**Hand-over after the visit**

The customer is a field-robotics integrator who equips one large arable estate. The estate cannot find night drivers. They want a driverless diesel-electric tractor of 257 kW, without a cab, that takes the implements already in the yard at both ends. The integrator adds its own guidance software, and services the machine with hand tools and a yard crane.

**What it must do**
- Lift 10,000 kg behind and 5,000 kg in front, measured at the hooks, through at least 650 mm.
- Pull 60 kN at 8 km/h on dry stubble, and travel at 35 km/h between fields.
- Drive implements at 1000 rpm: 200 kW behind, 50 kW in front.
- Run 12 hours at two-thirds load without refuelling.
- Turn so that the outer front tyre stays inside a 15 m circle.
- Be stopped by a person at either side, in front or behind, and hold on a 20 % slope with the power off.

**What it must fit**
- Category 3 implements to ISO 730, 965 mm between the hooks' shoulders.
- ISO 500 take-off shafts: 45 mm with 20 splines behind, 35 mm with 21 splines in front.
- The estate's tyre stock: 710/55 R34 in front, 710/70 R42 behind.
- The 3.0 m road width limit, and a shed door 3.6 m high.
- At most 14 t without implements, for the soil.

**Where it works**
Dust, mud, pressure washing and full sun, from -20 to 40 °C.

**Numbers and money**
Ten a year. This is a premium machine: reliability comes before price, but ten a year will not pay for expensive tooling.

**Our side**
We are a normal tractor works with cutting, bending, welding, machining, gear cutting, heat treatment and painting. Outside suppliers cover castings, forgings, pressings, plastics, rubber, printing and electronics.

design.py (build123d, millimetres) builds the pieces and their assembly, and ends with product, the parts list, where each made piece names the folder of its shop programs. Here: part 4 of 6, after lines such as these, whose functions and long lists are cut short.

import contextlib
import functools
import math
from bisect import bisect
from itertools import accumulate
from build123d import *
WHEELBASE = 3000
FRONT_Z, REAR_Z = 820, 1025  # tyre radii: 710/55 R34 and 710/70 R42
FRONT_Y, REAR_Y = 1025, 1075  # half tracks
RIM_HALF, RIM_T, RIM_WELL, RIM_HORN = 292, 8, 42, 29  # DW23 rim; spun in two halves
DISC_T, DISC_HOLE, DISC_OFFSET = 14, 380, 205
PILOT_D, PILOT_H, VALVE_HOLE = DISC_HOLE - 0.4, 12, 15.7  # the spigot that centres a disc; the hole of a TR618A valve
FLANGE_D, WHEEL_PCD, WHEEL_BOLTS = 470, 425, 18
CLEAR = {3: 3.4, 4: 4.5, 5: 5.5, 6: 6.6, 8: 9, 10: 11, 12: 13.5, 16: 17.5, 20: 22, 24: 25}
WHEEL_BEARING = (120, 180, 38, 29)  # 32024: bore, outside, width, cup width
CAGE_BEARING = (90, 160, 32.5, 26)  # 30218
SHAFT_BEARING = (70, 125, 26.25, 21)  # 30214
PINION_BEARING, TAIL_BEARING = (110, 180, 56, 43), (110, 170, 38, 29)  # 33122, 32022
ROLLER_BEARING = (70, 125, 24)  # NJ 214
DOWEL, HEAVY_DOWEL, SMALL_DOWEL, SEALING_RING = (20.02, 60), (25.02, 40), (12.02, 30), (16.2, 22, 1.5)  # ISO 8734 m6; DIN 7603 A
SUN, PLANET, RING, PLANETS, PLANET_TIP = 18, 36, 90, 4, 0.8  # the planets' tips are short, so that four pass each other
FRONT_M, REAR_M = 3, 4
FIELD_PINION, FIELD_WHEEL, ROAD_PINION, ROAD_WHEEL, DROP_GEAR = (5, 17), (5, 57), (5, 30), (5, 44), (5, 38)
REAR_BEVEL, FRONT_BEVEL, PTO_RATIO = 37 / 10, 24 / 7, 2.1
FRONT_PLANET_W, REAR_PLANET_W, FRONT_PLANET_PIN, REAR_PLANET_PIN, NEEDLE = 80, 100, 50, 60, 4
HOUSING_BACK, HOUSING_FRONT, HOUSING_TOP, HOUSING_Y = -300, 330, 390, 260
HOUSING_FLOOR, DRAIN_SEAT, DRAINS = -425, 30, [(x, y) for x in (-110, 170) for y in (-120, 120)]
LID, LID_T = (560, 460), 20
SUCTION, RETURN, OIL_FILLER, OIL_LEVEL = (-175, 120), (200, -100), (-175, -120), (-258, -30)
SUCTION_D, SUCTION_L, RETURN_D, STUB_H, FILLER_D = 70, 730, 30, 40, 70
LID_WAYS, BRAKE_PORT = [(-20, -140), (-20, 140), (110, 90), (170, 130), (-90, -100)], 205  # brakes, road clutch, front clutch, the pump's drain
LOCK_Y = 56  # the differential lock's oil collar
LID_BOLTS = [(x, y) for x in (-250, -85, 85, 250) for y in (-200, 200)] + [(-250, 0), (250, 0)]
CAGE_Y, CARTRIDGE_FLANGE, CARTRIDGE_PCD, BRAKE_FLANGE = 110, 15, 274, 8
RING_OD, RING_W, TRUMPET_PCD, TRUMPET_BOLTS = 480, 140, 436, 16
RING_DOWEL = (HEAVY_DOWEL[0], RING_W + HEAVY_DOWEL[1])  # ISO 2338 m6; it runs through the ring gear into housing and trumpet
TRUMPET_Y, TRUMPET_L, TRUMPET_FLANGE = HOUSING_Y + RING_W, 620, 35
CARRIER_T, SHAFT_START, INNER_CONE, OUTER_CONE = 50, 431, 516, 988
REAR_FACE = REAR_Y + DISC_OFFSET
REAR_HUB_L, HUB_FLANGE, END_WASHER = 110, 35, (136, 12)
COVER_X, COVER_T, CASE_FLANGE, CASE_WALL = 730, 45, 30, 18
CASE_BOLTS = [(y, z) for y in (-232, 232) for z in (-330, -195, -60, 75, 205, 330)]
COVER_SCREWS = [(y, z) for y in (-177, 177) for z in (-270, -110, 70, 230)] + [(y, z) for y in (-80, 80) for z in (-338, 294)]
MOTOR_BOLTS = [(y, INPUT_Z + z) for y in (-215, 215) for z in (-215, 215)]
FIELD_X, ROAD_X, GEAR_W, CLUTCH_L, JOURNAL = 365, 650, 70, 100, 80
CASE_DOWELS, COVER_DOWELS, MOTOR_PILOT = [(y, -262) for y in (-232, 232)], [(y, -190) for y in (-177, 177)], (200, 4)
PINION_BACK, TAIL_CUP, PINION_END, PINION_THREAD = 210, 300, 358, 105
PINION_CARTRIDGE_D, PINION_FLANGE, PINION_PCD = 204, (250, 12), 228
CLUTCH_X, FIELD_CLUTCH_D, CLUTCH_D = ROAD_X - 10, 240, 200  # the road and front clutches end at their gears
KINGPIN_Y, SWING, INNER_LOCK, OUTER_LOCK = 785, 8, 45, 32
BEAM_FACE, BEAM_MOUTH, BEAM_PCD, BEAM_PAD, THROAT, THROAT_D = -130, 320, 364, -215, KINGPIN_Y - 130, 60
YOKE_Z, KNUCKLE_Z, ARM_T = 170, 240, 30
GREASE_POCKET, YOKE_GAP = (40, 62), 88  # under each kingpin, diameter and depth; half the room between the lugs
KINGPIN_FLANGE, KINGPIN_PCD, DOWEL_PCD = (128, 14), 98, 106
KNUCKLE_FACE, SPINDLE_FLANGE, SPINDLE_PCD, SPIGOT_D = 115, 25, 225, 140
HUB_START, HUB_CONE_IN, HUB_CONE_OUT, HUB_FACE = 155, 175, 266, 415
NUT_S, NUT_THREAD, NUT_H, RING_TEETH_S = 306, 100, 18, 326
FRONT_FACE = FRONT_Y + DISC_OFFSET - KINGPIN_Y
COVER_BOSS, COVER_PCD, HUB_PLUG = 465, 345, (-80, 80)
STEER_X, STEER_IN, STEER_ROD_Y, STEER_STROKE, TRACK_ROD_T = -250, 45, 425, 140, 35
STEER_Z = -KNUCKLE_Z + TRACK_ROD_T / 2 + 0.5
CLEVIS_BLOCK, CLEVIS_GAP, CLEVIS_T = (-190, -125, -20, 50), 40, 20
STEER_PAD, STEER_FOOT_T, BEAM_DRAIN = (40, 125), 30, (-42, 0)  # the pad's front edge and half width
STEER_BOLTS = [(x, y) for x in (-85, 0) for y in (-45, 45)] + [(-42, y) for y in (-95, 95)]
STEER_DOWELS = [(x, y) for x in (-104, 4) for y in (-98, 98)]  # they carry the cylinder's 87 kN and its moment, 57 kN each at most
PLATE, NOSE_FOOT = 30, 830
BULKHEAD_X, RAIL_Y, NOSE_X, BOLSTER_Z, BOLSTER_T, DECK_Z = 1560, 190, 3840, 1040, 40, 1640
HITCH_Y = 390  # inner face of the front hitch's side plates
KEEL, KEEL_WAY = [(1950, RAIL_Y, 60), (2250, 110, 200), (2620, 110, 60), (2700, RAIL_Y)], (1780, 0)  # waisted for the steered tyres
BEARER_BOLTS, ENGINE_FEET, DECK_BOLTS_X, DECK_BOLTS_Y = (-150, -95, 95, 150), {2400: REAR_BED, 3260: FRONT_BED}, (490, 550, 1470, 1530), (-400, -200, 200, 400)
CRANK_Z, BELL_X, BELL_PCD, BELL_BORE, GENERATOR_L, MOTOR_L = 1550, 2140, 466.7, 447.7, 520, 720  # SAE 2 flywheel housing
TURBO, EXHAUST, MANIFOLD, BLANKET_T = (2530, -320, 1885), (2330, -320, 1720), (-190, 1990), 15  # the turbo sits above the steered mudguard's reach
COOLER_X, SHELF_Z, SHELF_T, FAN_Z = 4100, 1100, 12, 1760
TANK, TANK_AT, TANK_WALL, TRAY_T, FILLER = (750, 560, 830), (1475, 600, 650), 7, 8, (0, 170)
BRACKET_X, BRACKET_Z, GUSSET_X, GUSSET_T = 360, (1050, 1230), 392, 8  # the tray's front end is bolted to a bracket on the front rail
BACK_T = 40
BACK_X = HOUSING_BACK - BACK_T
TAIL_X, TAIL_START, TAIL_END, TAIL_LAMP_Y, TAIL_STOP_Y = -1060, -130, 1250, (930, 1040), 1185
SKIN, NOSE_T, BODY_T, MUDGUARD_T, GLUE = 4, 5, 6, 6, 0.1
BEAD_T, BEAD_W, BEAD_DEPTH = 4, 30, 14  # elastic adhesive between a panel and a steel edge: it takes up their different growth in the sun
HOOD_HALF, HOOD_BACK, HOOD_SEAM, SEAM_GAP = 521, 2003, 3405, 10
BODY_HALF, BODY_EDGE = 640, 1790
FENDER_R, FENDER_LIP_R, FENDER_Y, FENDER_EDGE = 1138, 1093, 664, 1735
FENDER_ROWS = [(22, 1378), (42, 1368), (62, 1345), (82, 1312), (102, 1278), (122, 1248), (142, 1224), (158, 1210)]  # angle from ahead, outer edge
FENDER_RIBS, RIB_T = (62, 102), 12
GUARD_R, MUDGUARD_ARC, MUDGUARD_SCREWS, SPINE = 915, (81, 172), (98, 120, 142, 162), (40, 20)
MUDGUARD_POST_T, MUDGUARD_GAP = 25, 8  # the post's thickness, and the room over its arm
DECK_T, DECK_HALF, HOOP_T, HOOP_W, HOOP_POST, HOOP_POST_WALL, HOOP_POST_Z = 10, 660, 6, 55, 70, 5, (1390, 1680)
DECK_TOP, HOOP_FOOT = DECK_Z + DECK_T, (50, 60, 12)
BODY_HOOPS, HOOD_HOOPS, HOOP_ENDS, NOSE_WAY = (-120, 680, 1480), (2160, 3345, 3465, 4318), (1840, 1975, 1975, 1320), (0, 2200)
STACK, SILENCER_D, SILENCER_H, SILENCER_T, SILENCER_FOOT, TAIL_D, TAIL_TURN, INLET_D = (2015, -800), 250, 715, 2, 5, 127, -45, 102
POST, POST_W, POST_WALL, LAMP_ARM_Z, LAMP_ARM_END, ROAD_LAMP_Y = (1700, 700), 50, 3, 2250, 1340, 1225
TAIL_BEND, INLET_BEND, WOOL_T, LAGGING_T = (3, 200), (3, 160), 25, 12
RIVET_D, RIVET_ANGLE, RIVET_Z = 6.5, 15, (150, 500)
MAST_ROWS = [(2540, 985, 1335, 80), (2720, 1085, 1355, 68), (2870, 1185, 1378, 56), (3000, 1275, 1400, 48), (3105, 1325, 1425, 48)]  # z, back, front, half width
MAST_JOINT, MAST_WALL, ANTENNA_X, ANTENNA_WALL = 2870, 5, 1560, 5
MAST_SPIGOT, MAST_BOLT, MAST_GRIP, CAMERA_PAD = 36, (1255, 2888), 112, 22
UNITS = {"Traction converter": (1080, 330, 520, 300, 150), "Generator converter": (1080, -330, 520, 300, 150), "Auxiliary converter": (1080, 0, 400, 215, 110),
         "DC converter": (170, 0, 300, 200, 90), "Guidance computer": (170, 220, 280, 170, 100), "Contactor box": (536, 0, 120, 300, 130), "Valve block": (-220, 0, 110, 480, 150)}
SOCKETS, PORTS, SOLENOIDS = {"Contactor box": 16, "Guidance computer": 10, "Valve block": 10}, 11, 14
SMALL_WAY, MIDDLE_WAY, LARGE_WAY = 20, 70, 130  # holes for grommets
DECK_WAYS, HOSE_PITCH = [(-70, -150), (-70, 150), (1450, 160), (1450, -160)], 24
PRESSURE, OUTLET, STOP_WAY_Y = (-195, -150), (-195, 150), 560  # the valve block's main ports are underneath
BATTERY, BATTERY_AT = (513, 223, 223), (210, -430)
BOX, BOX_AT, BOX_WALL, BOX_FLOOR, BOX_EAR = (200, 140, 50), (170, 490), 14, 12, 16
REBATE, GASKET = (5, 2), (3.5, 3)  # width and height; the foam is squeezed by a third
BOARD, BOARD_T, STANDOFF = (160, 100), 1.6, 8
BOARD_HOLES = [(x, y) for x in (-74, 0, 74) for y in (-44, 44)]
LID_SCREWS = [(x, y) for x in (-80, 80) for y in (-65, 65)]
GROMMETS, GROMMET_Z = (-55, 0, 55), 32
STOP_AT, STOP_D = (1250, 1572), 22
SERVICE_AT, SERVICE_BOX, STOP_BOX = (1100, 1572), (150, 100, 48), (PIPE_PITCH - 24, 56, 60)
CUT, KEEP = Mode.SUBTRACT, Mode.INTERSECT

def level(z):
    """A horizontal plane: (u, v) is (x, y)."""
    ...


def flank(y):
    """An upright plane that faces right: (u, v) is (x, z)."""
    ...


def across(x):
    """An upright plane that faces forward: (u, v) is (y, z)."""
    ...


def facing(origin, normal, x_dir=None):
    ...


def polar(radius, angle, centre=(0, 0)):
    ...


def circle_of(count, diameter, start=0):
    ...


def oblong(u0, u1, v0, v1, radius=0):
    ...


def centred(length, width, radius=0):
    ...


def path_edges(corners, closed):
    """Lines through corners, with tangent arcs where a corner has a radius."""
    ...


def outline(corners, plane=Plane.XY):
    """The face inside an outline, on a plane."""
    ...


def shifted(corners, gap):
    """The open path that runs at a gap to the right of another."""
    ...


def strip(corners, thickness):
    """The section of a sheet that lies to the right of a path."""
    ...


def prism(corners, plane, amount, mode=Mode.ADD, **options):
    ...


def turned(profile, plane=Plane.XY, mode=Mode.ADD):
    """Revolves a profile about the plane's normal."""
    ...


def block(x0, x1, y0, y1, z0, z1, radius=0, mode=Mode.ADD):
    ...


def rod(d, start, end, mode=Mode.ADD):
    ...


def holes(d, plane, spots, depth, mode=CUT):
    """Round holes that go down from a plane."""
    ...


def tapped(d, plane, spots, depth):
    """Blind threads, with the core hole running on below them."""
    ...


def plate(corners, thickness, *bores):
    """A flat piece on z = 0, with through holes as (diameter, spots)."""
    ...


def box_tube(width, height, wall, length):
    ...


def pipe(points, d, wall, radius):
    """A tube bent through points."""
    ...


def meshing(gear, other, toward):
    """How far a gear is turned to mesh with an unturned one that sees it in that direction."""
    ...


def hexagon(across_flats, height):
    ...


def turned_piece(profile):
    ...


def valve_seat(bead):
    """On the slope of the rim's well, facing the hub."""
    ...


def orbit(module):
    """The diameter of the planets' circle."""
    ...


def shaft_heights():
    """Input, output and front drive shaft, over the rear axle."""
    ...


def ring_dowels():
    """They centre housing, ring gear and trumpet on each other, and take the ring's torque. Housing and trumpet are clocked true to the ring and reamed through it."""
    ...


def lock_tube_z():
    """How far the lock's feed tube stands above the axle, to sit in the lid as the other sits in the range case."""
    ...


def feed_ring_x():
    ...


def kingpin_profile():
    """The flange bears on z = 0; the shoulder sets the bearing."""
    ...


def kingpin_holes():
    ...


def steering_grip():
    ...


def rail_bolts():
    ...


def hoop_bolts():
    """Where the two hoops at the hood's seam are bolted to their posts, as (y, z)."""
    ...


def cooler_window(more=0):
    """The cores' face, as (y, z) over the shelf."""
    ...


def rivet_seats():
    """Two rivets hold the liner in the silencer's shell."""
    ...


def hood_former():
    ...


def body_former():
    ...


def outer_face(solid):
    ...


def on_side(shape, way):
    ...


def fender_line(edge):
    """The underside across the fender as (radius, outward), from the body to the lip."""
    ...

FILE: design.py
def spoke_plane(angle):
    """A plane through the rear axle: (u, v) is (radius, outward to the right)."""
    u = Vector(*polar(1, angle))
    return facing((0, 0, REAR_Z), (u.Y, 0, -u.X), (u.X, 0, u.Y))


def fender_loft(closing):
    return Solid.make_loft([outline(closing(fender_line(edge)), spoke_plane(angle)).outer_wire() for angle, edge in FENDER_ROWS])


@functools.cache
def make_right_fender():
    with BuildPart() as fender:
        add(fender_loft(lambda line: strip(line, SKIN)))
        block(-1200, 1200, -1500, -FENDER_Y, FENDER_EDGE, 2400, mode=KEEP)
        holes(2 * FENDER_LIP_R, flank(-1500), [(0, REAR_Z)], 600)
    return fender.part


def make_left_fender():
    return on_side(make_right_fender(), 1)


@functools.cache
def fender_rib(angle):
    """Rises from the deck's skirt and reaches out under the fender."""
    edge, sine = dict(FENDER_ROWS)[angle], math.sin(math.radians(angle))
    top = shifted(fender_line(edge), -BEAD_T)
    foot = (DECK_Z - 130 - REAR_Z) / sine
    return plate([(foot, DECK_HALF), (top[0][0], DECK_HALF), *top[1:5], (top[5][0], edge - 70), (FENDER_R - 29, edge - 70, 10), (FENDER_R - 59, DECK_HALF + 50, 40), (foot, DECK_HALF + 42, 15)], RIB_T)


def make_fender_bead(angle):
    """The adhesive along a rib's edge."""
    edge = dict(FENDER_ROWS)[angle]
    line = fender_line(edge)
    with BuildPart() as bead:
        prism(strip([(line[0][0], FENDER_Y), *line[1:5], (FENDER_R, edge - 72)], -BEAD_DEPTH), level((RIB_T - BEAD_W) / 2), BEAD_W)
        add(fender_rib(angle), mode=CUT)
    return bead.part


def make_front_fender_rib():
    return fender_rib(FENDER_RIBS[0])


def make_rear_fender_rib():
    return fender_rib(FENDER_RIBS[1])


def mudguard_line():
    """Its underside as (radius, outward from the kingpin)."""
    return [(GUARD_R, -130), (GUARD_R, 500, 45), (GUARD_R - 75, 560)]


def mudguard_middle():
    return sum(MUDGUARD_ARC) / 2


def mudguard_plan(way):
    """The trimmed edge, seen from above the arc's middle; +x is the front end, and the tail is cut away for the steering lock."""
    end = GUARD_R * math.sin(math.radians(MUDGUARD_ARC[1] - mudguard_middle()))
    return [(c[0], way * c[1], *c[2:]) for c in [(end, -85, 40), (end, 544, 25), (-end, 544, 25), (-end, 135, 40), (-250, 125, 400), (250, -85, 400)]]


def guard_screws(way):
    """The planes in which the screws sit on the mudguard."""
    ways = [polar(1, 90 + angle - mudguard_middle()) for angle in MUDGUARD_SCREWS]
    return [facing(((GUARD_R + MUDGUARD_T) * x, way * (FRONT_Y - KINGPIN_Y), (GUARD_R + MUDGUARD_T) * z), (x, 0, z)) for x, z in ways]


def mudguard(way):
    """About the wheel's axle, y, with the arc's middle on top."""
    with BuildPart() as guard:
        turned(strip(mudguard_line(), MUDGUARD_T), facing((0, 0, 0), (0, way, 0), (0, 0, -1)))
        prism(mudguard_plan(way), level(400), 600, KEEP)
        for seat in guard_screws(way):
            holes(CLEAR[8], seat, [(0, 0)], MUDGUARD_T + 1)
    return guard.part


def make_right_mudguard():
    return mudguard(-1)


def make_left_mudguard():
    return mudguard(1)


def spine_arc():
    """From just ahead of the post to behind the last screw."""
    return 87, MUDGUARD_SCREWS[-1] + 3


def spine_screws():
    radius = GUARD_R - SPINE[1] / 2
    ways = [polar(1, 90 - (angle - spine_arc()[0])) for angle in MUDGUARD_SCREWS]
    return [facing((radius * x, 0, radius * z - GUARD_R + SPINE[1]), (x, 0, z)).offset(SPINE[1] / 2) for x, z in ways]


def make_mudguard_spine():
    """A flat bar, rolled down from z = 0."""
    inner, (start, end) = GUARD_R - SPINE[1], spine_arc()
    with BuildPart() as spine:
        revolve(outline(oblong(-SPINE[0] / 2, SPINE[0] / 2, 0, SPINE[1]), Plane.YZ), Axis((0, 0, -inner), (0, 1, 0)), end - start)
        for seat in spine_screws():
            holes(8, seat, [(0, 0)], SPINE[1] + 1)
    return spine.part


def make_mudguard_post():
    """(u, v) is (outward from the kingpin, up from the axle). The spine lies in a step at the arm's end."""
    top, foot, middle = GUARD_R - MUDGUARD_GAP, KNUCKLE_Z + ARM_T, FRONT_Y - KINGPIN_Y
    seat, shoulder = GUARD_R - SPINE[1] - 0.1, middle - SPINE[0] / 2
    return plate([(-205, foot), (-90, foot), (-135, foot + 90, 40), (-135, top - 45, 30), (middle + 30, top - 35), (middle + 30, seat), (shoulder, seat), (shoulder, top), (-195, top, 50)], MUDGUARD_POST_T)


def make_mudguard_foot():
    """(u, v) is (x, inward)."""
    return plate([(72, -72, 60), (72, 72, 60), (30, 215, 15), (-30, 215, 15), (-72, 72, 60), (-72, -72, 60)], ARM_T, *kingpin_holes())


# ---- The body's frame


def unit_bolts(name):
    x, y, length, width, _ = UNITS[name]
    return [(x + i * (length / 2 + 12), y + k * (width / 2 - 20)) for i in (-1, 1) for k in (-1, 1)]


def deck_bolts():
    return [(x, way * (HOUSING_Y + PLATE / 2)) for x in DECK_BOLTS_X for way in (-1, 1)] + [(HOUSING_BACK - BACK_T / 2, y) for y in DECK_BOLTS_Y]


def battery_bolts():
    return [(BATTERY_AT[0] + i * (BATTERY[0] / 2 + 12), BATTERY_AT[1] + k * (BATTERY[1] / 2 - 20)) for i in (-1, 1) for k in (-1, 1)]


def box_screws():
    return [(way * (BOX[0] + BOX_EAR) / 2, y) for way in (-1, 1) for y in (-50, 50)]


def silencer_bolts():
    return circle_of(4, SILENCER_D + 44, 45)


def stop_ways():
    return [(STOP_AT[0], way * STOP_WAY_Y) for way in (-1, 1)]


def foot_bolts(x):
    """Where the hoop at x is bolted down; each foot lies ahead of its hoop, but at the deck's front edge."""
    ahead, y = {HOOD_HOOPS[0]: (False, HOOD_HALF - 38), HOOD_HOOPS[3]: (True, HITCH_Y - 25)}.get(x, (True, BODY_HALF - 40))
    return [(x + HOOP_T + HOOP_FOOT[0] / 2 if ahead else x - HOOP_FOOT[0] / 2, way * y) for way in (-1, 1)]


def make_hoop_foot():
    return plate(centred(*HOOP_FOOT[:2], 3), HOOP_FOOT[2], (10, [(0, 0)]))

def make_deck():
    nose, notch = HOOD_HOOPS[0] + 40, BELL_X - GENERATOR_L - 20
    corners = [(BACK_X, -DECK_HALF, 10), (1560, -DECK_HALF, 40), (1860, STACK[1] - 150, 60), (STACK[0] + 150, STACK[1] - 150, 30), (STACK[0] + 150, -DECK_HALF + 20, 30), (nose, -560, 40), (nose, -400, 20), (nose - 120, -265, 40), (notch, -265, 30),
               (notch, 265, 30), (nose - 120, 265, 40), (nose, 400, 20), (nose, DECK_HALF, 20), (1800, POST[1] + 45, 30), (1640, POST[1] + 45, 30), (1560, DECK_HALF, 40), (BACK_X, DECK_HALF, 10)]
    return plate(corners, DECK_T, (CLEAR[12], deck_bolts()), (8, [spot for name in UNITS for spot in unit_bolts(name)] + battery_bolts()), (6, [(BOX_AT[0] + x, BOX_AT[1] + y) for x, y in box_screws()]),
                 (10, [(STACK[0] + x, STACK[1] + y) for x, y in silencer_bolts()]), (LARGE_WAY, DECK_WAYS), (SMALL_WAY, stop_ways()), (45, [PRESSURE, OUTLET]),
                 (CLEAR[10], [spot for x in (*BODY_HOOPS, HOOD_HOOPS[0]) for spot in foot_bolts(x)]))


def make_deck_skirt():
    return plate([(-200, DECK_Z), (1540, DECK_Z), (1540, DECK_Z - 130, 20), (-200, DECK_Z - 150, 20)], DECK_T, (STOP_D + 0.3, [STOP_AT]), (8, [(SERVICE_AT[0] + u, SERVICE_AT[1]) for u, _ in ear_bolts(SERVICE_BOX)]))


@functools.cache
def hoop_edge(face, x, low):
    """The panel's inside at x, from the top down to a height, as (y, z) on the left."""
    edge = face.intersect(Face.make_rect(9000, 9000, across(x)))[0]
    points = [Vector(-p.Y, p.Z) for p in edge.positions(deflection=0.005)]
    points = points if points[0].X < points[-1].X else points[::-1]
    run = [0, *accumulate((b - a).length for a, b in zip(points, points[1:]))]
    start, end = (next(run[k] + (run[k + 1] - run[k]) * over(a) / (over(a) - over(b)) for k, (a, b) in enumerate(zip(points, points[1:])) if over(b) > 0) for over in (lambda p: p.X, lambda p: low - p.Y))
    spots = [(bisect(run, s) - 1, s) for s in (start + (end - start) * k / 48 for k in range(49))]
    return [tuple(points[k] + (points[k + 1] - points[k]) * ((s - run[k]) / (run[k + 1] - run[k])))[:2] for k, s in spots]


def bead_edges(x):
    """The two edges of the adhesive on the hoop at x, as (x, line); the nose hoop's lies further back, clear of the vents."""
    start = x + (HOOP_T - BEAD_W) / 2 - 10 * (x == HOOD_HOOPS[3])
    solid, low = (body_former(), BODY_EDGE + 60) if x in BODY_HOOPS else (hood_former(), HOOP_ENDS[HOOD_HOOPS.index(x)])
    return [(at, hoop_edge(outer_face(solid), at, low)) for at in (start, start + BEAD_W)]


def inside_of(line, gap):
    """A line that starts in the tractor's middle, moved inward."""
    (_, top), *rest = shifted(line, gap)
    return [(0, top), *rest]


def arcs_through(points):
    return [Edge.make_three_point_arc(*(Vector(*p) for p in points[k:k + 3])) for k in range(0, len(points) - 2, 2)]


def hoop(x, leg, *bores, window=None):
    """A rib that follows a panel; leg is the rest of its left half, from outside to inside. With a window it is a wall."""
    (x0, back), (x1, front) = bead_edges(x)
    share = (x + HOOP_T / 2 - x0) / (x1 - x0)
    edge = [(a[0] + (b[0] - a[0]) * share, a[1] + (b[1] - a[1]) * share) for a, b in zip(back, front)]
    outer, inner = inside_of(edge, BEAD_T), [(0, leg[-1][1])] if window else inside_of(edge[::8], HOOP_W)
    lines = path_edges([outer[-1], *leg, inner[-1]], False) + [Edge.make_line(outer[0], inner[0])]
    with BuildPart() as rib:
        extrude(Face(Wire(arcs_through(outer) + arcs_through(inner) + lines)), HOOP_T, dir=(0, 0, 1))
        mirror(about=Plane.YZ)
        if window:
            prism(window, Plane.XY, HOOP_T, CUT)
        for d, spots in bores:
            holes(d, level(HOOP_T), spots, HOOP_T)
    return rib.part


def make_hoop_bead(x, rib):
    """The adhesive between a hoop and its panels; it reaches down both faces of the hoop."""
    sections = []
    for at, line in bead_edges(x):
        runs = [[Vector(way * y, z, at - x) for y, z in inside_of(line, gap)[:-1]] for way in (-1, 1) for gap in (0, BEAD_DEPTH)]
        sections.append(Wire([*map(Edge.make_spline, runs), *(Edge.make_line(runs[k][-1], runs[k + 1][-1]) for k in (0, 2))]))
    with BuildPart() as bead:
        add(Solid.make_loft(sections, ruled=True))
        add(rib, mode=CUT)
    return bead.part


@functools.cache
def body_hoop(x):
    return hoop(x, [(BODY_HALF - 5, DECK_TOP), (BODY_HALF - 75, DECK_TOP)])


def make_rear_body_hoop():
    return body_hoop(BODY_HOOPS[0])


def make_middle_body_hoop():
    return body_hoop(BODY_HOOPS[1])


def make_front_body_hoop():
    return body_hoop(BODY_HOOPS[2])


@functools.cache
def make_hood_back_hoop():
    return hoop(HOOD_HOOPS[0], [(HOOD_HALF - 5, DECK_TOP), (HOOD_HALF - 70, DECK_TOP)])


@functools.cache
def seam_hoop(x):
    side = RAIL_Y + PLATE
    return hoop(x, [(440, 1930, 30), (side + 80, 1720, 80), (side + 75, 1560, 10), (side + 15, 1560, 10), (side + 15, 1740, 100), (395, 1965, 60)], (CLEAR[10], hoop_bolts()))


def make_hood_middle_hoop():
    return seam_hoop(HOOD_HOOPS[1])


def make_hood_seam_hoop():
    return seam_hoop(HOOD_HOOPS[2])


@functools.cache
def make_hood_nose_hoop():
    """It walls off the nose: air from the grille and the vents can only go through the coolers."""
    foot = SHELF_Z + SHELF_T
    return hoop(HOOD_HOOPS[3], [(491, 1270), (486, foot + 50, 20), (HITCH_Y + PLATE, foot)], (40, [NOSE_WAY]), window=[(y, z + foot, 6) for y, z, _ in cooler_window()])


def hoop_post_width():
    return HOOD_HOOPS[2] - HOOD_HOOPS[1] - HOOP_T


def make_hoop_post():
    """A rectangular tube on the rail's side, between the two hoops; z is up from its foot."""
    foot, top = HOOP_POST_Z
    with BuildPart() as post:
        add(box_tube(hoop_post_width(), HOOP_POST, HOOP_POST_WALL, top - foot))
        holes(CLEAR[10], across(100), [(0, z - foot) for y, z in hoop_bolts() if y > 0], 200)
    return post.part


# ---- Exhaust, lamps and mast


def make_silencer_foot():
    return plate(centred(SILENCER_D + 10, SILENCER_D + 10, 14), SILENCER_FOOT, (CLEAR[10], silencer_bolts()))


def make_silencer_lid():
    with BuildPart() as lid:
        turned(oblong(TAIL_D / 2 + 0.2, SILENCER_D / 2, 0, 3))
    return lid.part


def tail_route():
    x, z = polar(170, 28, (0, 170))
    return [(0, 0, -160), (0, 0, 170), (x, 0, z)]


def tail_mouth():
    _, bend, end = map(Vector, tail_route())
    return [round(v) for v in (Pos(*STACK, DECK_TOP + SILENCER_FOOT + SILENCER_H) * Rot(0, 0, TAIL_TURN) * Pos(bend + (end - bend) * 0.9)).position]


def make_tail_pipe():
    return pipe(tail_route(), TAIL_D, *TAIL_BEND)


def inlet_route():
    return [(STACK[0], STACK[1] + 60, EXHAUST[2]), (STACK[0], *EXHAUST[1:]), (EXHAUST[0] + 30, *EXHAUST[1:])]


def make_exhaust_pipe():
    return pipe(inlet_route(), INLET_D, *INLET_BEND)


def make_silencer_wool():
    """Damps the noise, and keeps the shell cool beside the panels."""
    inlet = EXHAUST[2] - DECK_TOP - SILENCER_FOOT
    with BuildPart() as wool:
        turned(oblong(SILENCER_D / 2 - SILENCER_T - WOOL_T, SILENCER_D / 2 - SILENCER_T - 0.4, 0, SILENCER_H))
        rod(INLET_D + 1, (0, 0, inlet), (0, SILENCER_D, inlet), CUT)
        for seat in rivet_seats():
            holes(RIVET_D + 0.1, seat, [(0, 0)], 2 * WOOL_T)
    return wool.part


def make_exhaust_lagging():
    start, bend, end = inlet_route()
    return pipe([(start[0], STACK[1] + SILENCER_D / 2 + 5, start[2]), bend, (EXHAUST[0] - 28, *end[1:])], INLET_D + 2 * LAGGING_T + 0.2, LAGGING_T, INLET_BEND[1])


def make_exhaust_clamp():
    """A stepped band over the pipe and the turbine's outlet, whose face is z = 0."""
    with BuildPart() as band:
        turned(strip([(INLET_D / 2, -25), (INLET_D / 2, -0.5), (62, -0.5), (62, 25)], 1.5))
        block(62.5, 82, -14, 14, 2, 23, 3)
    return band.part


def make_lamp_post():
    return box_tube(POST_W, POST_W, POST_WALL, LAMP_ARM_Z - DECK_TOP)


def make_lamp_arm():
    """Along z from the body; y is up."""
    with BuildPart() as arm:
        add(box_tube(POST_W, 60, POST_WALL, LAMP_ARM_END - POST[1] + 40))
        holes(CLEAR[12], facing((0, 30, 0), (0, 1, 0), (1, 0, 0)), [(0, POST[1] - 40 - y) for y in lamp_places()], 60)
    return arm.part


def lamp_places():
    return ROAD_LAMP_Y - 50, ROAD_LAMP_Y


def make_marker_lamp():
    """It plugs a lamp arm's end, at z = 0."""
    with BuildPart() as lamp:
        prism(centred(POST_W - 2 * POST_WALL + 0.08, 60 - 2 * POST_WALL + 0.08, POST_WALL), Plane.XY, -15)
        prism(centred(POST_W, 60, 2 * POST_WALL), Plane.XY, 45, taper=7)
    return lamp.part


def make_tail_stay():
    """Along z, rearward from under the deck; y is up."""
    return box_tube(POST_W, 60, POST_WALL, TAIL_START - TAIL_X)


def tail_root():
    """The inner face of a tail stay, and the inner end of its arm."""
    return DECK_HALF - DECK_T - POST_W


def make_tail_arm():
    """Along z from the stay, behind the rear tyre; y is up."""
    with BuildPart() as arm:
        add(box_tube(POST_W, 60, POST_WALL, TAIL_END - tail_root()))
        holes(CLEAR[12], facing((0, 30, 0), (0, 1, 0), (1, 0, 0)), [(0, tail_root() - y) for y in TAIL_LAMP_Y], 60)
        holes(CLEAR[8], across(POST_W / 2), [(0, TAIL_STOP_Y - tail_root() + u) for u, _ in ear_bolts(STOP_BOX)], POST_W)
    return arm.part


def make_lamp_case(width, height, stalk):
    """Stands on its stalk at z = 0, with the lens toward +x."""
    with BuildPart() as case:
        prism(oblong(-width / 2, width / 2, stalk, stalk + height, 22), across(45), -90, taper=7)
        prism(oblong(10 - width / 2, width / 2 - 10, stalk + 10, stalk + height - 10, 14), across(39), 6, CUT)
        rod(30, (0, 0, 0), (0, 0, stalk + 8))
        rod(12, (0, 0, -75), (0, 0, 0))
    return case.part


def make_lamp_lens(width, height, stalk):
    with BuildPart() as lens:
        prism(oblong(10 - width / 2, width / 2 - 10, stalk + 10, stalk + height - 10, 14), across(39), 9)
        fillet(lens.faces().sort_by(Axis.X)[-1].edges(), 2.5)
    return lens.part


def mast_loft(inset):
    rows = [(z - 30 * bool(inset) * (k == 0) - inset * (k == len(MAST_ROWS) - 1), back + 1.2 * inset, front - inset, half - inset) for k, (z, back, front, half) in enumerate(MAST_ROWS)]
    return Solid.make_loft([outline(oblong(back, front, -half, half, 0.85 * half), level(z)).outer_wire() for z, back, front, half in rows])


@functools.cache
def roof():
    """What the mast and the antenna cover stand on."""
    with BuildPart() as top:
        add(body_former().moved(Pos(0, 0, BODY_T + GLUE)))
        block(900, 1800, -200, 0, 2400, 2700, mode=KEEP)
        mirror(about=Plane.XZ)
    return top.part


def across_mast(d, mode=Mode.ADD):
    """A boss or hole for the bolt that holds the head on its spigot."""
    holes(d, flank(-MAST_GRIP / 2), [MAST_BOLT], MAST_GRIP, mode)


def mast_slice(inset, low, high):
    with BuildPart() as length:
        add(mast_loft(inset))
        block(900, 1500, -100, 100, low, high, mode=KEEP)
    return length.part


def make_mast_foot():
    with BuildPart() as room:
        add(mast_slice(2 * MAST_WALL, MAST_JOINT - 20, MAST_JOINT + MAST_SPIGOT))
        across_mast(22, CUT)
    with BuildPart() as foot:
        add(mast_slice(0, 2500, MAST_JOINT))
        add(mast_slice(MAST_WALL + 0.4, MAST_JOINT, MAST_JOINT + MAST_SPIGOT))
        add([mast_slice(MAST_WALL, 2500, MAST_JOINT - 20), room.part], mode=CUT)
        across_mast(CLEAR[8], CUT)
        add(roof(), mode=CUT)
    return foot.part


def mast_top():
    z, back, front, _ = MAST_ROWS[-1]
    return (back + front) / 2, 0, z


def camera_seat():
    return facing((1310, -62, 2960), (0, -1, 0), (1, 0, 0))


def make_mast_head():
    with BuildPart() as head:
        add(mast_loft(0))
        prism(centred(60, 44, 8), camera_seat(), -30)
        across_mast(22)
        add(mast_loft(MAST_WALL), mode=CUT)
        prism(centred(40, 34, 8), camera_seat().offset(-1), 1 - CAMERA_PAD)
        block(900, 1500, -100, 100, MAST_JOINT, 3200, mode=KEEP)
        across_mast(CLEAR[8], CUT)
        holes(16, level(mast_top()[2]), [(mast_top()[0] - 28, 0)], 10)
        holes(CLEAR[6], level(mast_top()[2]), [mast_top()[:2]], 10)
        holes(16.5, camera_seat(), [(0, 0)], 40)
    return head.part


def make_lidar():
    with BuildPart() as lidar:
        turned([(0, 0), (52, 0), (52, 18), (50, 18), (50, 56), (52, 56), (52, 76, 5), (0, 78)])
        holes(6, facing((0, 0, 0), (0, 0, -1)), [(0, 0)], 12)
    return lidar.part


def make_camera():
    with BuildPart() as camera:
        block(-45, 45, -18, 18, 0, 50, 6)
        rod(26, (45, 0, 25), (58, 0, 25))
        rod(16, (0, 0, -CAMERA_PAD - 10), (0, 0, 0))
    return camera.part


def antenna_shape(inset):
    rows = [(2500 - inset, 168, 105), (2570, 165, 102), (2615, 140, 88), (2642 - inset, 85, 60)]
    return Solid.make_loft([Wire([Edge.make_ellipse(a - 1.4 * inset, b - 1.4 * inset, Plane((ANTENNA_X + (2570 - z) * 0.45, 0, z)))]) for z, a, b in rows])


def antenna_top():
    """The middle of the cover's ceiling."""
    return antenna_shape(ANTENNA_WALL).faces().sort_by(Axis.Z)[-1].center() - Vector(0, 0, GLUE / 2)


def make_antenna_cover():
    with BuildPart() as cover:
        add(antenna_shape(0))
        add(antenna_shape(ANTENNA_WALL), mode=CUT)
        add(roof(), mode=CUT)
    return cover.part


def make_antenna():
    return turned_piece([(0, 0), (45, 0), (45, -24, 4), (0, -24)])


# ======== Electrics


def plug(name, end, k):
    """The mouth of one of the three plugs at a unit's rear or front end."""
    x, y, length, width, height = UNITS[name]
    return x + end * (length / 2 + 24), y + k * width / 5, DECK_TOP + height / 2


def top_plug(name, k):
    """The mouth of one of the sockets on a unit's lid."""
    (x, y, _, width, height), rows = UNITS[name], SOCKETS[name] / 2
    return x + (k % 2 - 0.5) * 60, y + (k // 2 - (rows - 1) / 2) * width / (rows + 0.5), DECK_TOP + height


def make_unit(name, ribs=True):
    """A sealed case with feet and plugs; it stands on z = 0. Its lid has cooling ribs or sockets."""
    x, y, length, width, height = UNITS[name]
    with BuildPart() as case:
        block(-length / 2 - 24, length / 2 + 24, -width / 2, width / 2, 0, 8, 8)
        block(-length / 2, length / 2, -width / 2, width / 2, 8, height - 8, 14)
        if ribs:
            extrude([outline(oblong(20 - length / 2, length / 2 - 20, k * width / 6 - 4, k * width / 6 + 4), level(height - 8)) for k in range(-2, 3)], 8)
        else:
            holes(22, level(height), [(u - x, v - y) for u, v, _ in (top_plug(name, k) for k in range(SOCKETS[name]))], 8, Mode.ADD)
        for k in (-1, 0, 1):
            rod(30, *(Vector(plug(name, end, k)) - Vector(x, y, DECK_TOP) for end in (-1, 1)))
        holes(CLEAR[8], level(8), [(u - x, v - y) for u, v in unit_bolts(name)], 8)
    return case.part


def port(way, k):
    """The mouth of one of the valve block's ports on each side."""
    x, _, length, *_ = UNITS["Valve block"]
    return x + length / 2 + 12, way * (114 + k % 4 * HOSE_PITCH), DECK_TOP + 30 + k // 4 * 30


def make_valve_block():
    x, y, length, width, height = UNITS["Valve block"]
    with BuildPart() as valves:
        block(-length / 2 - 24, length / 2 + 24, -width / 2, width / 2, 0, 8, 8)
        block(-length / 2, length / 2, -width / 2, width / 2, 8, height - 45, 6)
        holes(42, level(height), [(u, 58 * (k - (SOLENOIDS / 2 - 1) / 2)) for u in (-26, 26) for k in range(SOLENOIDS // 2)], 45, Mode.ADD)  # solenoids
        holes(21, across(length / 2 + 12), [(v, z - DECK_TOP) for _, v, z in (port(way, k) for way in (-1, 1) for k in range(PORTS))], 12, Mode.ADD)
        holes(CLEAR[8], level(8), [(u - x, v - y) for u, v in unit_bolts("Valve block")], 8)
    return valves.part


def make_battery():
    length, width, height = BATTERY
    with BuildPart() as battery:
        block(-length / 2 - 24, length / 2 + 24, -width / 2, width / 2, 0, 8, 8)
        block(-length / 2, length / 2, -width / 2, width / 2, 8, height, 10)
        holes(19, level(height + 18), [(length / 2 - 40, y) for y in (-70, 70)], 18, Mode.ADD)
        holes(CLEAR[8], level(8), [(u - BATTERY_AT[0], v - BATTERY_AT[1]) for u, v in battery_bolts()], 8)
    return battery.part


def box_rebate(less=0):
    rim = BOX_WALL - REBATE[0] + less
    return centred(BOX[0] - 2 * rim, BOX[1] - 2 * rim, 9 - less)


def make_lid_gasket():
    with BuildPart() as gasket:
        prism(box_rebate(0.75), Plane.XY, GASKET[1])
        prism(box_rebate(0.75 + GASKET[0]), Plane.XY, GASKET[1], CUT)
    return gasket.part


def make_controller_box():
    length, width, height = BOX
    with BuildPart() as box:
        block(-length / 2 - BOX_EAR, length / 2 + BOX_EAR, -width / 2, width / 2, 0, 6)
        block(-length / 2, length / 2, -width / 2, width / 2, 6, height)
        block(BOX_WALL - length / 2, length / 2 - BOX_WALL, BOX_WALL - width / 2, width / 2 - BOX_WALL, BOX_FLOOR, height, 9, CUT)
        holes(CLEAR[6], level(6), box_screws(), 6)
        tapped(4, level(height), LID_SCREWS, 10)
        prism(box_rebate(), level(height), -REBATE[1], CUT)
        tapped(3, level(BOX_FLOOR), BOARD_HOLES, 8)
        holes(20, flank(-width / 2), [(x, GROMMET_Z) for x in GROMMETS], BOX_WALL)
    return box.part


def make_controller_lid():
    return plate(centred(*BOX[:2], 3), 3, (CLEAR[4], LID_SCREWS))


def make_valve_board():
    return plate(centred(*BOARD), BOARD_T, (3.2, BOARD_HOLES))


def make_standoff():
    with BuildPart() as post:
        hexagon(5.5, STANDOFF)
        rod(3, (0, 0, -6), (0, 0, 0))
        holes(3, level(STANDOFF), [(0, 0)], 6)
    return post.part


def make_cable_gland():
    with BuildPart() as gland:
        hexagon(24, 6)
        turned([(0, -BOX_WALL), (10, -BOX_WALL), (10, 6), (11.5, 6), (11.5, 24, 5), (0, 24)])
        holes(12, level(24), [(0, 0)], 24 + BOX_WALL)
    return gland.part


def make_stop_button():
    return turned_piece([(0, -47), (10, -47), (10, -20), (STOP_D / 2, -20), (STOP_D / 2, 0), (15, 0), (15, 11), (11, 11), (11, 20), (20, 20), (20, 36, 8), (0, 39)])


def ear_bolts(size):
    return [(way * (size[0] / 2 + 12), 0) for way in (-1, 1)]


def make_eared_box(size, knob):
    """A small sealed box on z = 0, with a mushroom button or an isolator's knob on its lid."""
    length, width, height = size
    with BuildPart() as box:
        prism(centred(length + 46, width, 6), Plane.XY, 6)
        prism(centred(length, width, 6), level(6), height - 6)
        turned([(0, 0), (12, 0), (12, knob / 2), (20, knob / 2), (20, knob, knob / 5), (0, knob)], level(height))
        holes(CLEAR[8], level(6), ear_bolts(size), 6)
    return box.part


def make_panel_nut(d, flats, height):
    with BuildPart() as nut:
        hexagon(flats, height)
        holes(d, level(height), [(0, 0)], height)
    return nut.part


# ======== Assembly, in the order of work. Each copy gets its place, its body and its way in.

PLACES, BODIES, JOINS, ORDER, PIECES = {}, {"frame": []}, [], [[]], {}
JOINTS, LOOPS, COUPLES, STOPS = [], [], [], []
SIDES = {-1: "right", 1: "left"}
AHEAD, LEFT, UP = Vector(1, 0, 0), Vector(0, 1, 0), Vector(0, 0, 1)
FLIP = Rot(180, 0, 0)


def raised(z):
    return Pos(0, 0, z)


def axis_of(place):
    return Plane(place).z_dir


def outward(way, origin):
    """z points to that side, y up."""
    return facing(origin, (0, way, 0), (-way, 0, 0)).location


def forward(origin, turn=0):
    """z points ahead, x up."""
    return facing(origin, AHEAD, (0, 0, 1)).location * Rot(0, 0, turn)


def upright(way, inner, thickness, at=(0, 0), angle=0):
    """Of a plate drawn in (x, z), whose inner face is that far from the middle."""
    return flank(-inner if way < 0 else inner + thickness).location * Pos(*at) * Rot(0, 0, angle)


def aimed(start, toward, y):
    """x points from one pin to another; the pins lie along y."""
    dx, dz = toward[0] - start[0], toward[1] - start[1]
    return facing((start[0], y, start[1]), (-dz, 0, dx), (dx, 0, dz)).location


def copy(name, place, on="frame"):
    PLACES.setdefault(name, []).append(place)
    BODIES.setdefault(on, []).append(f"{name}-{len(PLACES[name])}")
    return BODIES[on][-1]


def step(copies, *moves):
    way = {"path": [[round(v, 4) for v in move] for move in moves]} if moves[1:] else {"from": [round(v, 6) for v in moves[0].normalized()], "travel": round(moves[0].length, 1)} if moves else {}
    ORDER[-1].append({"put": copies, **way})
    return copies


def join(kind, first, *others):
    JOINS.extend([first, other, kind] for other in others)


def put(name, place, *moves, on="frame", **joins):
    """One copy; its joins are given as weld=[copies], press=[copies] and so on."""
    new, = step([copy(name, place, on)], *moves)
    for kind, others in joins.items():
        join(kind, new, *others)
    return new


def unit(parts, *moves):
    """The parts of a bought unit, as (name, place, body)."""
    return step([copy(*part) for part in parts], *moves)


@contextlib.contextmanager
def aside(name, *moves):
    """What is put inside this block is built on the bench, then fitted as one."""
    ORDER.append([])
    yield
    steps_aside = ORDER.pop()
    ORDER[-1].append({"group": name, "steps": steps_aside})
    step(["@" + name], *moves)


def screws(d, length, face, spots=((0, 0),), on="frame", kind="Bolt", singly=False, onward=()):
    # Every screw and nut gets thread locker, which also seals the holes that reach the oil; flanges of oil rooms get liquid gasket. Neither is drawn
    new = [copy(f"{kind} M{d}x{length}", face * Pos(*spot), on) for spot in spots]
    for batch in [[name] for name in new] if singly else [new]:
        step(batch, axis_of(face) * (length + 2), *onward)


def dowels(name, size, seat, face, spots, on="frame"):
    """Pressed half way into a face."""
    join("press", seat, *step([copy(name, face * Pos(*spot, -size[1] / 2), on) for spot in spots], axis_of(face) * size[1]))


def poured(name, place, *onto):
    """A bead of adhesive."""
    bead = copy(name, place)
    ORDER[-1].append({"put": [bead], "in_place": "poured"})
    join("glue", bead, *onto)
    return bead


def nuts(d, face, spots=((0, 0),), onward=()):
    return step([copy(f"Nut M{d}", face * Pos(*spot)) for spot in spots], axis_of(face) * 17, *onward)


def oil_plugs(face, spots, on="frame"):
    step([copy("Sealing ring", face * Pos(*spot), on) for spot in spots], axis_of(face) * 10)
    screws(16, 25, face * raised(SEALING_RING[2]), spots, on, "Oil plug")


def grommets(d, sheet, face, spots):
    join("press", sheet, *step([copy(f"Grommet {d}", face * Pos(*spot)) for spot in spots], axis_of(face) * 25))


def bearing(name, back, cup, cone, move, seat=None, shaft=None):
    """A taper roller bearing; cup and cone name the bodies that carry its rings."""
    # Its play is set by shims chosen at assembly, or by the hub's nut; the shims are undrawn
    rings = unit([(name + " cup", back, cup), (name + " cone", back, cone)], move)
    for ring, other in zip(rings, (seat, shaft)):
        join("press", ring, *filter(None, [other]))
    return rings


def pinned(name, d, grip, head, on, *clip_way):
    """A headed pin with its circlip."""
    # Pins and bushes are greased; their nipples are undrawn
    pin = put(name, head, axis_of(head) * -(grip + 12), on=on)
    put(f"Circlip {d}", head * raised(grip + 0.25), axis_of(head) * 20, *clip_way, on=on, snap=[pin])


def joint(name, on, at, axis, kind="hinge", **more):
    """Each joint moves the body of its name."""
    JOINTS.append({"name": name, "type": kind, "on": on, "moves": name, "at": list(at), "axis": list(axis), **more})
    return name


def loop(first, second, at, axis):
    LOOPS.append({"between": [first, second], "at": list(at), "axis": list(axis)})


def couple(follows, drive, ratio, between, **more):
    COUPLES.append({"follows": follows, "drive": drive, "ratio": ratio, "between": list(between), **more})


def fit_planets(end, module, pin_d, width, back, depth, carrier, wheel):
    """The planets on their pins, under the carrier's face at back."""
    planets = []
    for k in range(PLANETS):
        head = back * Rot(0, 0, 360 * k / PLANETS) * Pos(orbit(module) / 2, 0, -width - 1) * Rot(0, 0, (k + 1) * 180 / PLANET)  # a quarter of the sun is four teeth and a half
        body, inward = joint(f"{wheel} planet {k + 1}", wheel, head.position, LEFT), -axis_of(head)
        planets.append((body, put(f"{end} planet", head * raised(0.5), inward * 30, on=body)))
        put(f"{end} planet needles", head * raised(0.5), inward * (width + 5), on=body)
        put(f"{end} planet pin", head, inward * (width + depth + 5), on=wheel, press=[carrier])
        put("Pin cap", head * raised(width + 1 + depth), inward * -20, on=wheel)
        screws(16, 30, head * raised(width + 1 + depth + 5), on=wheel)
    return planets


def fit_wheel(end, way, centre, bead, length, body):
    middle, out = outward(way, centre), LEFT * way
    with aside(f"{body} with tyre", out * 700):
        inner = put(f"{end} rim half", middle * FLIP * raised(RIM_T), on=body)
        outer = put(f"{end} rim half", middle * raised(RIM_T), out * 50, on=body, weld=[inner])
        put(f"{end} disc", middle * raised(DISC_OFFSET) * FLIP, out * 300, on=body, weld=[outer])
        for half, place in ((inner, middle * FLIP * raised(RIM_T)), (outer, middle * raised(RIM_T))):
            seat = place * valve_seat(bead).location
            put("Tyre valve", seat, axis_of(seat) * -50, on=body, press=[half])
        put(f"{end} tyre", outward(-1, centre), out * 720, on=body, press=[inner, outer])
    screws(20, length, middle * raised(DISC_OFFSET + DISC_T), circle_of(WHEEL_BOLTS, WHEEL_PCD), body, "Wheel bolt")


def fit_rear_axle():
    centre, final = (0, 0, REAR_Z), 1 + RING / SUN
    housing = put("Rear housing", Pos(centre))
    cage_body = joint("rear differential", "frame", centre, LEFT)
    with aside("rear differential", UP * 650):
        cage, collar = unit([("Rear differential", Pos(centre), cage_body), ("Lock collar", Pos(centre), "frame")])
        cups = {way: bearing("Cage bearing", outward(way, centre) * raised(CAGE_Y + CAGE_BEARING[2]) * FLIP, "frame", cage_body, LEFT * way * 40, shaft=cage)[0] for way in SIDES}
    for way, side in SIDES.items():
        axle, out = outward(way, centre), LEFT * way
        wheel = joint(f"{side} rear wheel", "frame", (0, way * REAR_Y, REAR_Z), LEFT)
        put("Bearing cartridge", axle, out * 170, press=[cups[way]])
        unit([("Brake housing", axle, "frame"), ("Brake discs", axle, cage_body)], out * 120)
        screws(12, 40, axle * raised(HOUSING_Y + CARTRIDGE_FLANGE + BRAKE_FLANGE), circle_of(8, CARTRIDGE_PCD, 22.5))
        sun = put("Rear sun shaft", axle, out * 270, on=cage_body)
        with aside(f"{side} rear ring gear", out * RING_DOWEL[1]):
            ring = put("Rear ring gear", axle * raised(HOUSING_Y))
            dowels("Ring dowel", RING_DOWEL, ring, axle * raised(HOUSING_Y + RING_W / 2), ring_dowels())
        with aside(f"{side} trumpet", out * (RING_W + 10)):
            trumpet = put("Trumpet", axle * raised(TRUMPET_Y))
            cones = [bearing("Wheel bearing", axle * raised(INNER_CONE + WHEEL_BEARING[2]) * FLIP, "frame", wheel, out * -170, trumpet)[1],
                     bearing("Wheel bearing", axle * raised(OUTER_CONE - WHEEL_BEARING[2]), "frame", wheel, out * 80, trumpet)[1]]
            put("Wheel seal", axle * raised(TRUMPET_Y + TRUMPET_L) * FLIP, out * 20, press=[trumpet])
            put("Axle shaft", axle, out * 600, on=wheel, press=cones)
            with aside(f"{side} rear carrier", out * -130):
                carrier = put("Rear carrier", axle, on=wheel)
                put("End washer", axle * raised(SHAFT_START) * FLIP, out * -40, on=wheel)
                planets = fit_planets("Rear", REAR_M, REAR_PLANET_PIN, REAR_PLANET_W, axle * raised(TRUMPET_Y + 0.5), CARRIER_T, carrier, wheel)
            screws(24, 50, axle * raised(SHAFT_START - END_WASHER[1]) * FLIP, on=wheel)
        screws(20, 200, axle * raised(TRUMPET_Y + TRUMPET_FLANGE), circle_of(TRUMPET_BOLTS, TRUMPET_PCD))
        put("Rear hub", axle * raised(REAR_FACE), out * 120, on=wheel)
        put("End washer", axle * raised(REAR_FACE + PILOT_H), out * 20, on=wheel)
        screws(24, 60, axle * raised(REAR_FACE + PILOT_H + END_WASHER[1]), on=wheel)
        oil_plugs(axle * raised(HOUSING_Y), [(-way * OIL_LEVEL[0], OIL_LEVEL[1])])
        for body, gear in planets:
            couple(body, wheel, -RING / PLANET, (gear, ring), planet=True)
        if way < 0:
            couple(cage_body, wheel, final, (sun, planets[0][1]), planet=True)
        else:
            couple(wheel, cage_body, 1 / final, (planets[0][1], sun), planet=True)
    oil_plugs(raised(REAR_Z + HOUSING_FLOOR + 4) * FLIP, DRAINS)
    lid, top = put("Housing lid", raised(REAR_Z + HOUSING_TOP), UP * 30), raised(REAR_Z + HOUSING_TOP + LID_T)
    screws(12, 35, top, LID_BOLTS)
    for name, spot, travel in (("Suction tube", SUCTION, SUCTION_L + 5), ("Return stub", RETURN, 70), ("Filler tube", OIL_FILLER, 40)):
        put(name, top * Pos(*spot), UP * travel, press=[lid])
    put("Feed tube", Pos(0, LOCK_Y, REAR_Z + lock_tube_z()), UP * 160, press=[lid, collar])
    grommets(SMALL_WAY, lid, top, LID_WAYS)
    return housing, cage


def fit_range_box(housing, cage):
    top, middle, low = ((0, 0, REAR_Z + z) for z in shaft_heights())
    motor, idler, output, drop = (joint(name, "frame", at, AHEAD) for name, at in (("traction motor", top), ("road pinion", top), ("output shaft", middle), ("propeller shaft", low)))
    main, first, road = forward(middle), forward(top, meshing(FIELD_PINION, FIELD_WHEEL, 0)), forward(top, meshing(ROAD_PINION, ROAD_WHEEL, 0))
    third, back, front = forward(low, meshing(DROP_GEAR, ROAD_WHEEL, 180)), raised(HOUSING_FRONT - SHAFT_BEARING[2]), raised(COVER_X + SHAFT_BEARING[2]) * FLIP
    case = facing(middle, AHEAD, LEFT).location
    step([copy("Feed cap", place) for place in (first, third)], AHEAD * 50)
    cones = [bearing("Shaft bearing", place * back, "frame", body, AHEAD * 35, housing)[1] for place, body in ((first, motor), (third, drop))]
    with aside("bevel pinion", AHEAD * 200):
        cartridge = put("Pinion cartridge", case)
        head = bearing("Pinion bearing", main * raised(PINION_BACK + PINION_BEARING[2]) * FLIP, "frame", output, AHEAD * -60, cartridge)[1]
        pinion = put("Rear bevel pinion", main, AHEAD * -160, on=output, press=[head])
        bearing("Tail bearing", main * raised(TAIL_CUP), "frame", output, AHEAD * 65, cartridge, pinion)
        put("Pinion nut", main * raised(TAIL_CUP + TAIL_BEARING[2]), AHEAD * 25, on=output)
    screws(10, 30, case * raised(HOUSING_FRONT + PINION_FLANGE[1]), circle_of(12, PINION_PCD, 15))
    with aside("output shaft", AHEAD * 160):
        shafts = [put("Output shaft", main, on=output)]
        _, feed = unit([("Field clutch", main * raised(FIELD_X + GEAR_W), output), ("Feed ring", case * raised(feed_ring_x()), "frame")], AHEAD * -360)
        wheel = put("Field wheel", main, AHEAD * -230, on=output)
        put("Field wheel needles", main * raised(PINION_END + 2), AHEAD * -230, on=output, press=[wheel])
    shafts.append(put("Input shaft", first, AHEAD * 27, UP * 200, on=motor, press=cones[:1]))
    unit([("Road clutch drum", road * raised(CLUTCH_X + 0.1) * FLIP, idler), ("Road clutch hub", first * raised(CLUTCH_X) * FLIP, motor)], AHEAD * 380)
    idle = put("Road pinion", road, AHEAD * 230, on=idler)
    put("Loose wheel needles", road * raised(CLUTCH_X + 2), AHEAD * 230, on=idler, press=[idle])
    shafts.append(put("Drop shaft", third, AHEAD * 580, on=drop, press=cones[1:]))
    put("Front clutch", third * raised(CLUTCH_X) * FLIP, AHEAD * 400, on=drop)
    last = put("Drop gear", third, AHEAD * 260, on=drop)
    put("Loose wheel needles", third * raised(CLUTCH_X + 2), AHEAD * 260, on=drop, press=[last])
    fixed = put("Road wheel", main, AHEAD * 340, on=output)
    cups = [bearing("Shaft bearing", place * front, "frame", body, AHEAD * 160, shaft=on)[0] for place, body, on in zip((first, third), (motor, drop), shafts[1:])]
    rollers = main * raised(COVER_X + ROLLER_BEARING[2]) * FLIP
    ring, race = unit([("Roller bearing ring", rollers, "frame"), ("Roller bearing race", rollers, output)], AHEAD * 160)
    join("press", race, shafts[0])
    dowels("Heavy dowel", HEAVY_DOWEL, housing, case * raised(HOUSING_FRONT), CASE_DOWELS)
    shell = put("Range case", case, AHEAD * 560)
    screws(20, 55, case * raised(HOUSING_FRONT + CASE_FLANGE), CASE_BOLTS)
    put("Feed tube", outward(1, (feed_ring_x(), 0, REAR_Z)), LEFT * 150, press=[shell, feed])
    dowels("Heavy dowel", HEAVY_DOWEL, shell, case * raised(COVER_X), COVER_DOWELS)
    with aside("range cover", AHEAD * 160):
        cover = put("Range cover", case * raised(COVER_X), press=[*cups, ring])
        for place in (first, third):
            put("Shaft seal", place * raised(COVER_X + COVER_T - 4.5) * FLIP, AHEAD * 20, press=[cover])
    screws(16, 50, case * raised(COVER_X + COVER_T - 17), COVER_SCREWS, kind="Screw")
    unit([("Traction stator", Pos(COVER_X + COVER_T, 0, top[2]), "frame"), ("Traction rotor", first * raised(COVER_X + COVER_T), motor)], AHEAD * 115)
    screws(20, 60, case * raised(COVER_X + COVER_T + 25), MOTOR_BOLTS, singly=True)
    couple(output, "rear differential", REAR_BEVEL, (pinion, cage), unit=True)
    couple(motor, output, -FIELD_WHEEL[1] / FIELD_PINION[1], (shafts[1], wheel))
    couple(idler, output, -ROAD_WHEEL[1] / ROAD_PINION[1], (idle, fixed))
    couple(drop, output, -ROAD_WHEEL[1] / DROP_GEAR[1], (last, fixed))
    return third


def fit_frame():
    with aside("frame", AHEAD * 1300):
        bulkhead = put("Bulkhead", across(BULKHEAD_X).location)
        rails = []
        for way in SIDES:
            put("Rear rail", upright(way, HOUSING_Y, PLATE), AHEAD * -30, weld=[bulkhead])
            rails.append(put("Front rail", upright(way, RAIL_Y, PLATE), AHEAD * 30, weld=[bulkhead]))
            put("Hoop post", Pos(HOOD_HOOPS[2] - hoop_post_width() / 2, way * (RAIL_Y + PLATE + HOOP_POST / 2), HOOP_POST_Z[0]), LEFT * way * 30, weld=rails[-1:])
            put("Tray bracket", upright(way, RAIL_Y + PLATE, HOUSING_Y - RAIL_Y, (TANK_AT[0] + BRACKET_X, 0)), LEFT * way * 30, weld=rails[-1:])
        bolster = put("Bolster", raised(BOLSTER_Z), UP * -260, weld=[*rails, bulkhead])
        put("Nose plate", across(NOSE_X).location, AHEAD * 30, weld=[*rails, bolster])
    grommets(LARGE_WAY, bolster, raised(BOLSTER_Z + BOLSTER_T), [KEEL_WAY])
    for way in SIDES:
        screws(20, 50, outward(way, (0, way * (HOUSING_Y + PLATE), 0)), [(-way * x, z) for x, z in rail_bolts()])

def fit_front_corner(way, beam, cage_body):
    side, out, kingpin = SIDES[way], LEFT * way, (WHEELBASE, way * KINGPIN_Y, FRONT_Z)
    stub, lock = outward(way, kingpin), [-INNER_LOCK, OUTER_LOCK] if way < 0 else [-OUTER_LOCK, INNER_LOCK]
    knuckle = joint(f"{side} steering", "axle swing", kingpin, UP, range=lock)
    wheel, sun_body = joint(f"{side} front wheel", knuckle, kingpin, LEFT), joint(f"{side} sun", knuckle, kingpin, LEFT)
    for up in (-1, 1):
        put("Grease nipple", facing(Vector(kingpin) + UP * up * YOKE_GAP, (0, 0, -up), AHEAD).location, UP * up * -12, on="axle swing")
    put("Half shaft bush", stub * raised(THROAT - 36 - KINGPIN_Y), out * 260, on="axle swing", press=[beam])
    put("Half shaft seal", stub * raised(THROAT - 6 - KINGPIN_Y), out * 230, on="axle swing", press=[beam])
    couple(sun_body, cage_body, 1, unit([("Outer yoke", stub, sun_body), ("Half shaft", stub, cage_body)], out * 820), unit=True)
    ends = [facing(Vector(kingpin) + UP * up * (KNUCKLE_Z + ARM_T), (0, 0, -up), AHEAD).location for up in (-1, 1)]
    cones = [bearing("Kingpin bearing", end * raised(kingpin_profile()[-1][1]) * FLIP, "axle swing", knuckle, axis_of(end) * -60, beam)[1] for end in ends]
    for end in ends:
        put("Kingpin seal", end * raised(KNUCKLE_Z + ARM_T - YOKE_Z), axis_of(end) * -15, on="axle swing", press=[beam])
    casting = put("Knuckle", stub, out * 270, on=knuckle)
    for name, low, end, cone in zip(("Steering arm", "Mudguard foot"), (-KNUCKLE_Z - ARM_T, KNUCKLE_Z), ends, cones):
        lying = lambda z, thickness: facing(Vector(kingpin) + UP * (z + thickness * (way > 0)), (0, 0, -way), AHEAD).location
        with aside(f"{side} {name.lower()}", axis_of(end) * -70):
            flat = put(name, lying(low, ARM_T), on=knuckle)
            if low > 0:
                put("Mudguard post", facing(Vector(kingpin) - AHEAD * way * MUDGUARD_POST_T / 2, (way, 0, 0), out).location, UP * 20, on=knuckle, weld=[flat])
            else:
                spacer = put("Clevis block", lying(-KNUCKLE_Z, CLEVIS_GAP), UP * 20, on=knuckle, weld=[flat])
                put("Clevis strap", lying(CLEVIS_GAP - KNUCKLE_Z, CLEVIS_T), UP * 20, on=knuckle, weld=[spacer])
        if low < 0:
            join("press", casting, *step([copy("Dowel", end * Pos(*spot), knuckle) for spot in circle_of(4, DOWEL_PCD)], UP * -65))
        put("Kingpin", end, axis_of(end) * -160, on=knuckle, press=[cone])
        screws(16, 70, end * FLIP * raised(KINGPIN_FLANGE[1]), circle_of(4, KINGPIN_PCD, 45), knuckle)
    with aside(f"{side} spindle", out * 70):
        journal = put("Spindle", stub, on=knuckle)
        put("Spindle bush", stub * raised(KNUCKLE_FACE + 9), out * -70, on=knuckle, press=[journal])
        put("Yoke seal", stub * raised(KNUCKLE_FACE - 3), out * -15, on=knuckle, press=[journal])
    screws(16, 55, stub * raised(KNUCKLE_FACE + SPINDLE_FLANGE), circle_of(10, SPINDLE_PCD), knuckle)
    with aside(f"{side} front hub", out * 180):
        hub = put("Front hub", stub, on=wheel)
        bearing("Wheel bearing", stub * raised(HUB_CONE_IN + WHEEL_BEARING[2]) * FLIP, wheel, knuckle, out * -70, hub, journal)
        bearing("Wheel bearing", stub * raised(HUB_CONE_OUT - WHEEL_BEARING[2]), wheel, knuckle, out * 180, hub, journal)
        put("Wheel seal", stub * raised(HUB_START + 2), out * -25, on=wheel, press=[hub])
    ring = put("Front ring gear", stub, out * 160, on=knuckle)
    put("Hub nut", stub * raised(NUT_S), out * 120, on=knuckle)
    sun = put("Front sun shaft", stub, out * 310, on=sun_body)
    dowels("Small dowel", SMALL_DOWEL, hub, stub * raised(HUB_FACE), circle_of(2, COVER_PCD), wheel)
    with aside(f"{side} hub cover", out * 100):
        planets = fit_planets("Front", FRONT_M, FRONT_PLANET_PIN, FRONT_PLANET_W, stub * raised(HUB_FACE), COVER_BOSS - HUB_FACE, put("Hub cover", stub, on=wheel), wheel)
    screws(10, 60, stub * raised(FRONT_FACE + PILOT_H), circle_of(12, COVER_PCD, 15), wheel)
    oil_plugs(stub * raised(COVER_BOSS), [HUB_PLUG], wheel)
    couple(wheel, sun_body, SUN / (SUN + RING), (planets[0][1], sun), planet=True)
    for body, gear in planets:
        couple(body, wheel, -RING / PLANET, (gear, ring), planet=True)


def fit_steering(beam):
    x, z, grip = WHEELBASE + STEER_X, FRONT_Z + STEER_Z, steering_grip()
    ram = joint("steering", "axle swing", (x, 0, z), LEFT, "slide", range=[-STEER_STROKE, STEER_STROKE])
    pad = Pos(WHEELBASE, 0, FRONT_Z + BEAM_PAD) * FLIP
    put("Taper plug", pad * Pos(*BEAM_DRAIN), UP * -15, on="axle swing")
    dowels("Spring pin", HEAVY_DOWEL, beam, pad, STEER_DOWELS, "axle swing")
    unit([("Steering barrel", Pos(x, 0, z), "axle swing"), ("Steering rod", Pos(x, 0, z), ram)], UP * -40)
    screws(20, 55, pad * raised(STEER_FOOT_T), STEER_BOLTS, "axle swing")
    for way, side in SIDES.items():
        near, far = (x, way * STEER_ROD_Y, z), (x, way * (KINGPIN_Y - STEER_IN), z)
        link = joint(f"{side} track rod", ram, near, UP)
        put("Track rod", facing(Vector(near) - UP * TRACK_ROD_T / 2, UP, LEFT * way).location, AHEAD * -90, on=link)
        pinned("Steering pin", 35, grip, Pos(near) * raised(grip / 2) * FLIP, ram)
        pinned("Steering pin", 35, grip, Pos(*far[:2], FRONT_Z - KNUCKLE_Z - ARM_T + grip) * FLIP, f"{side} steering")
        loop(link, f"{side} steering", far, UP)
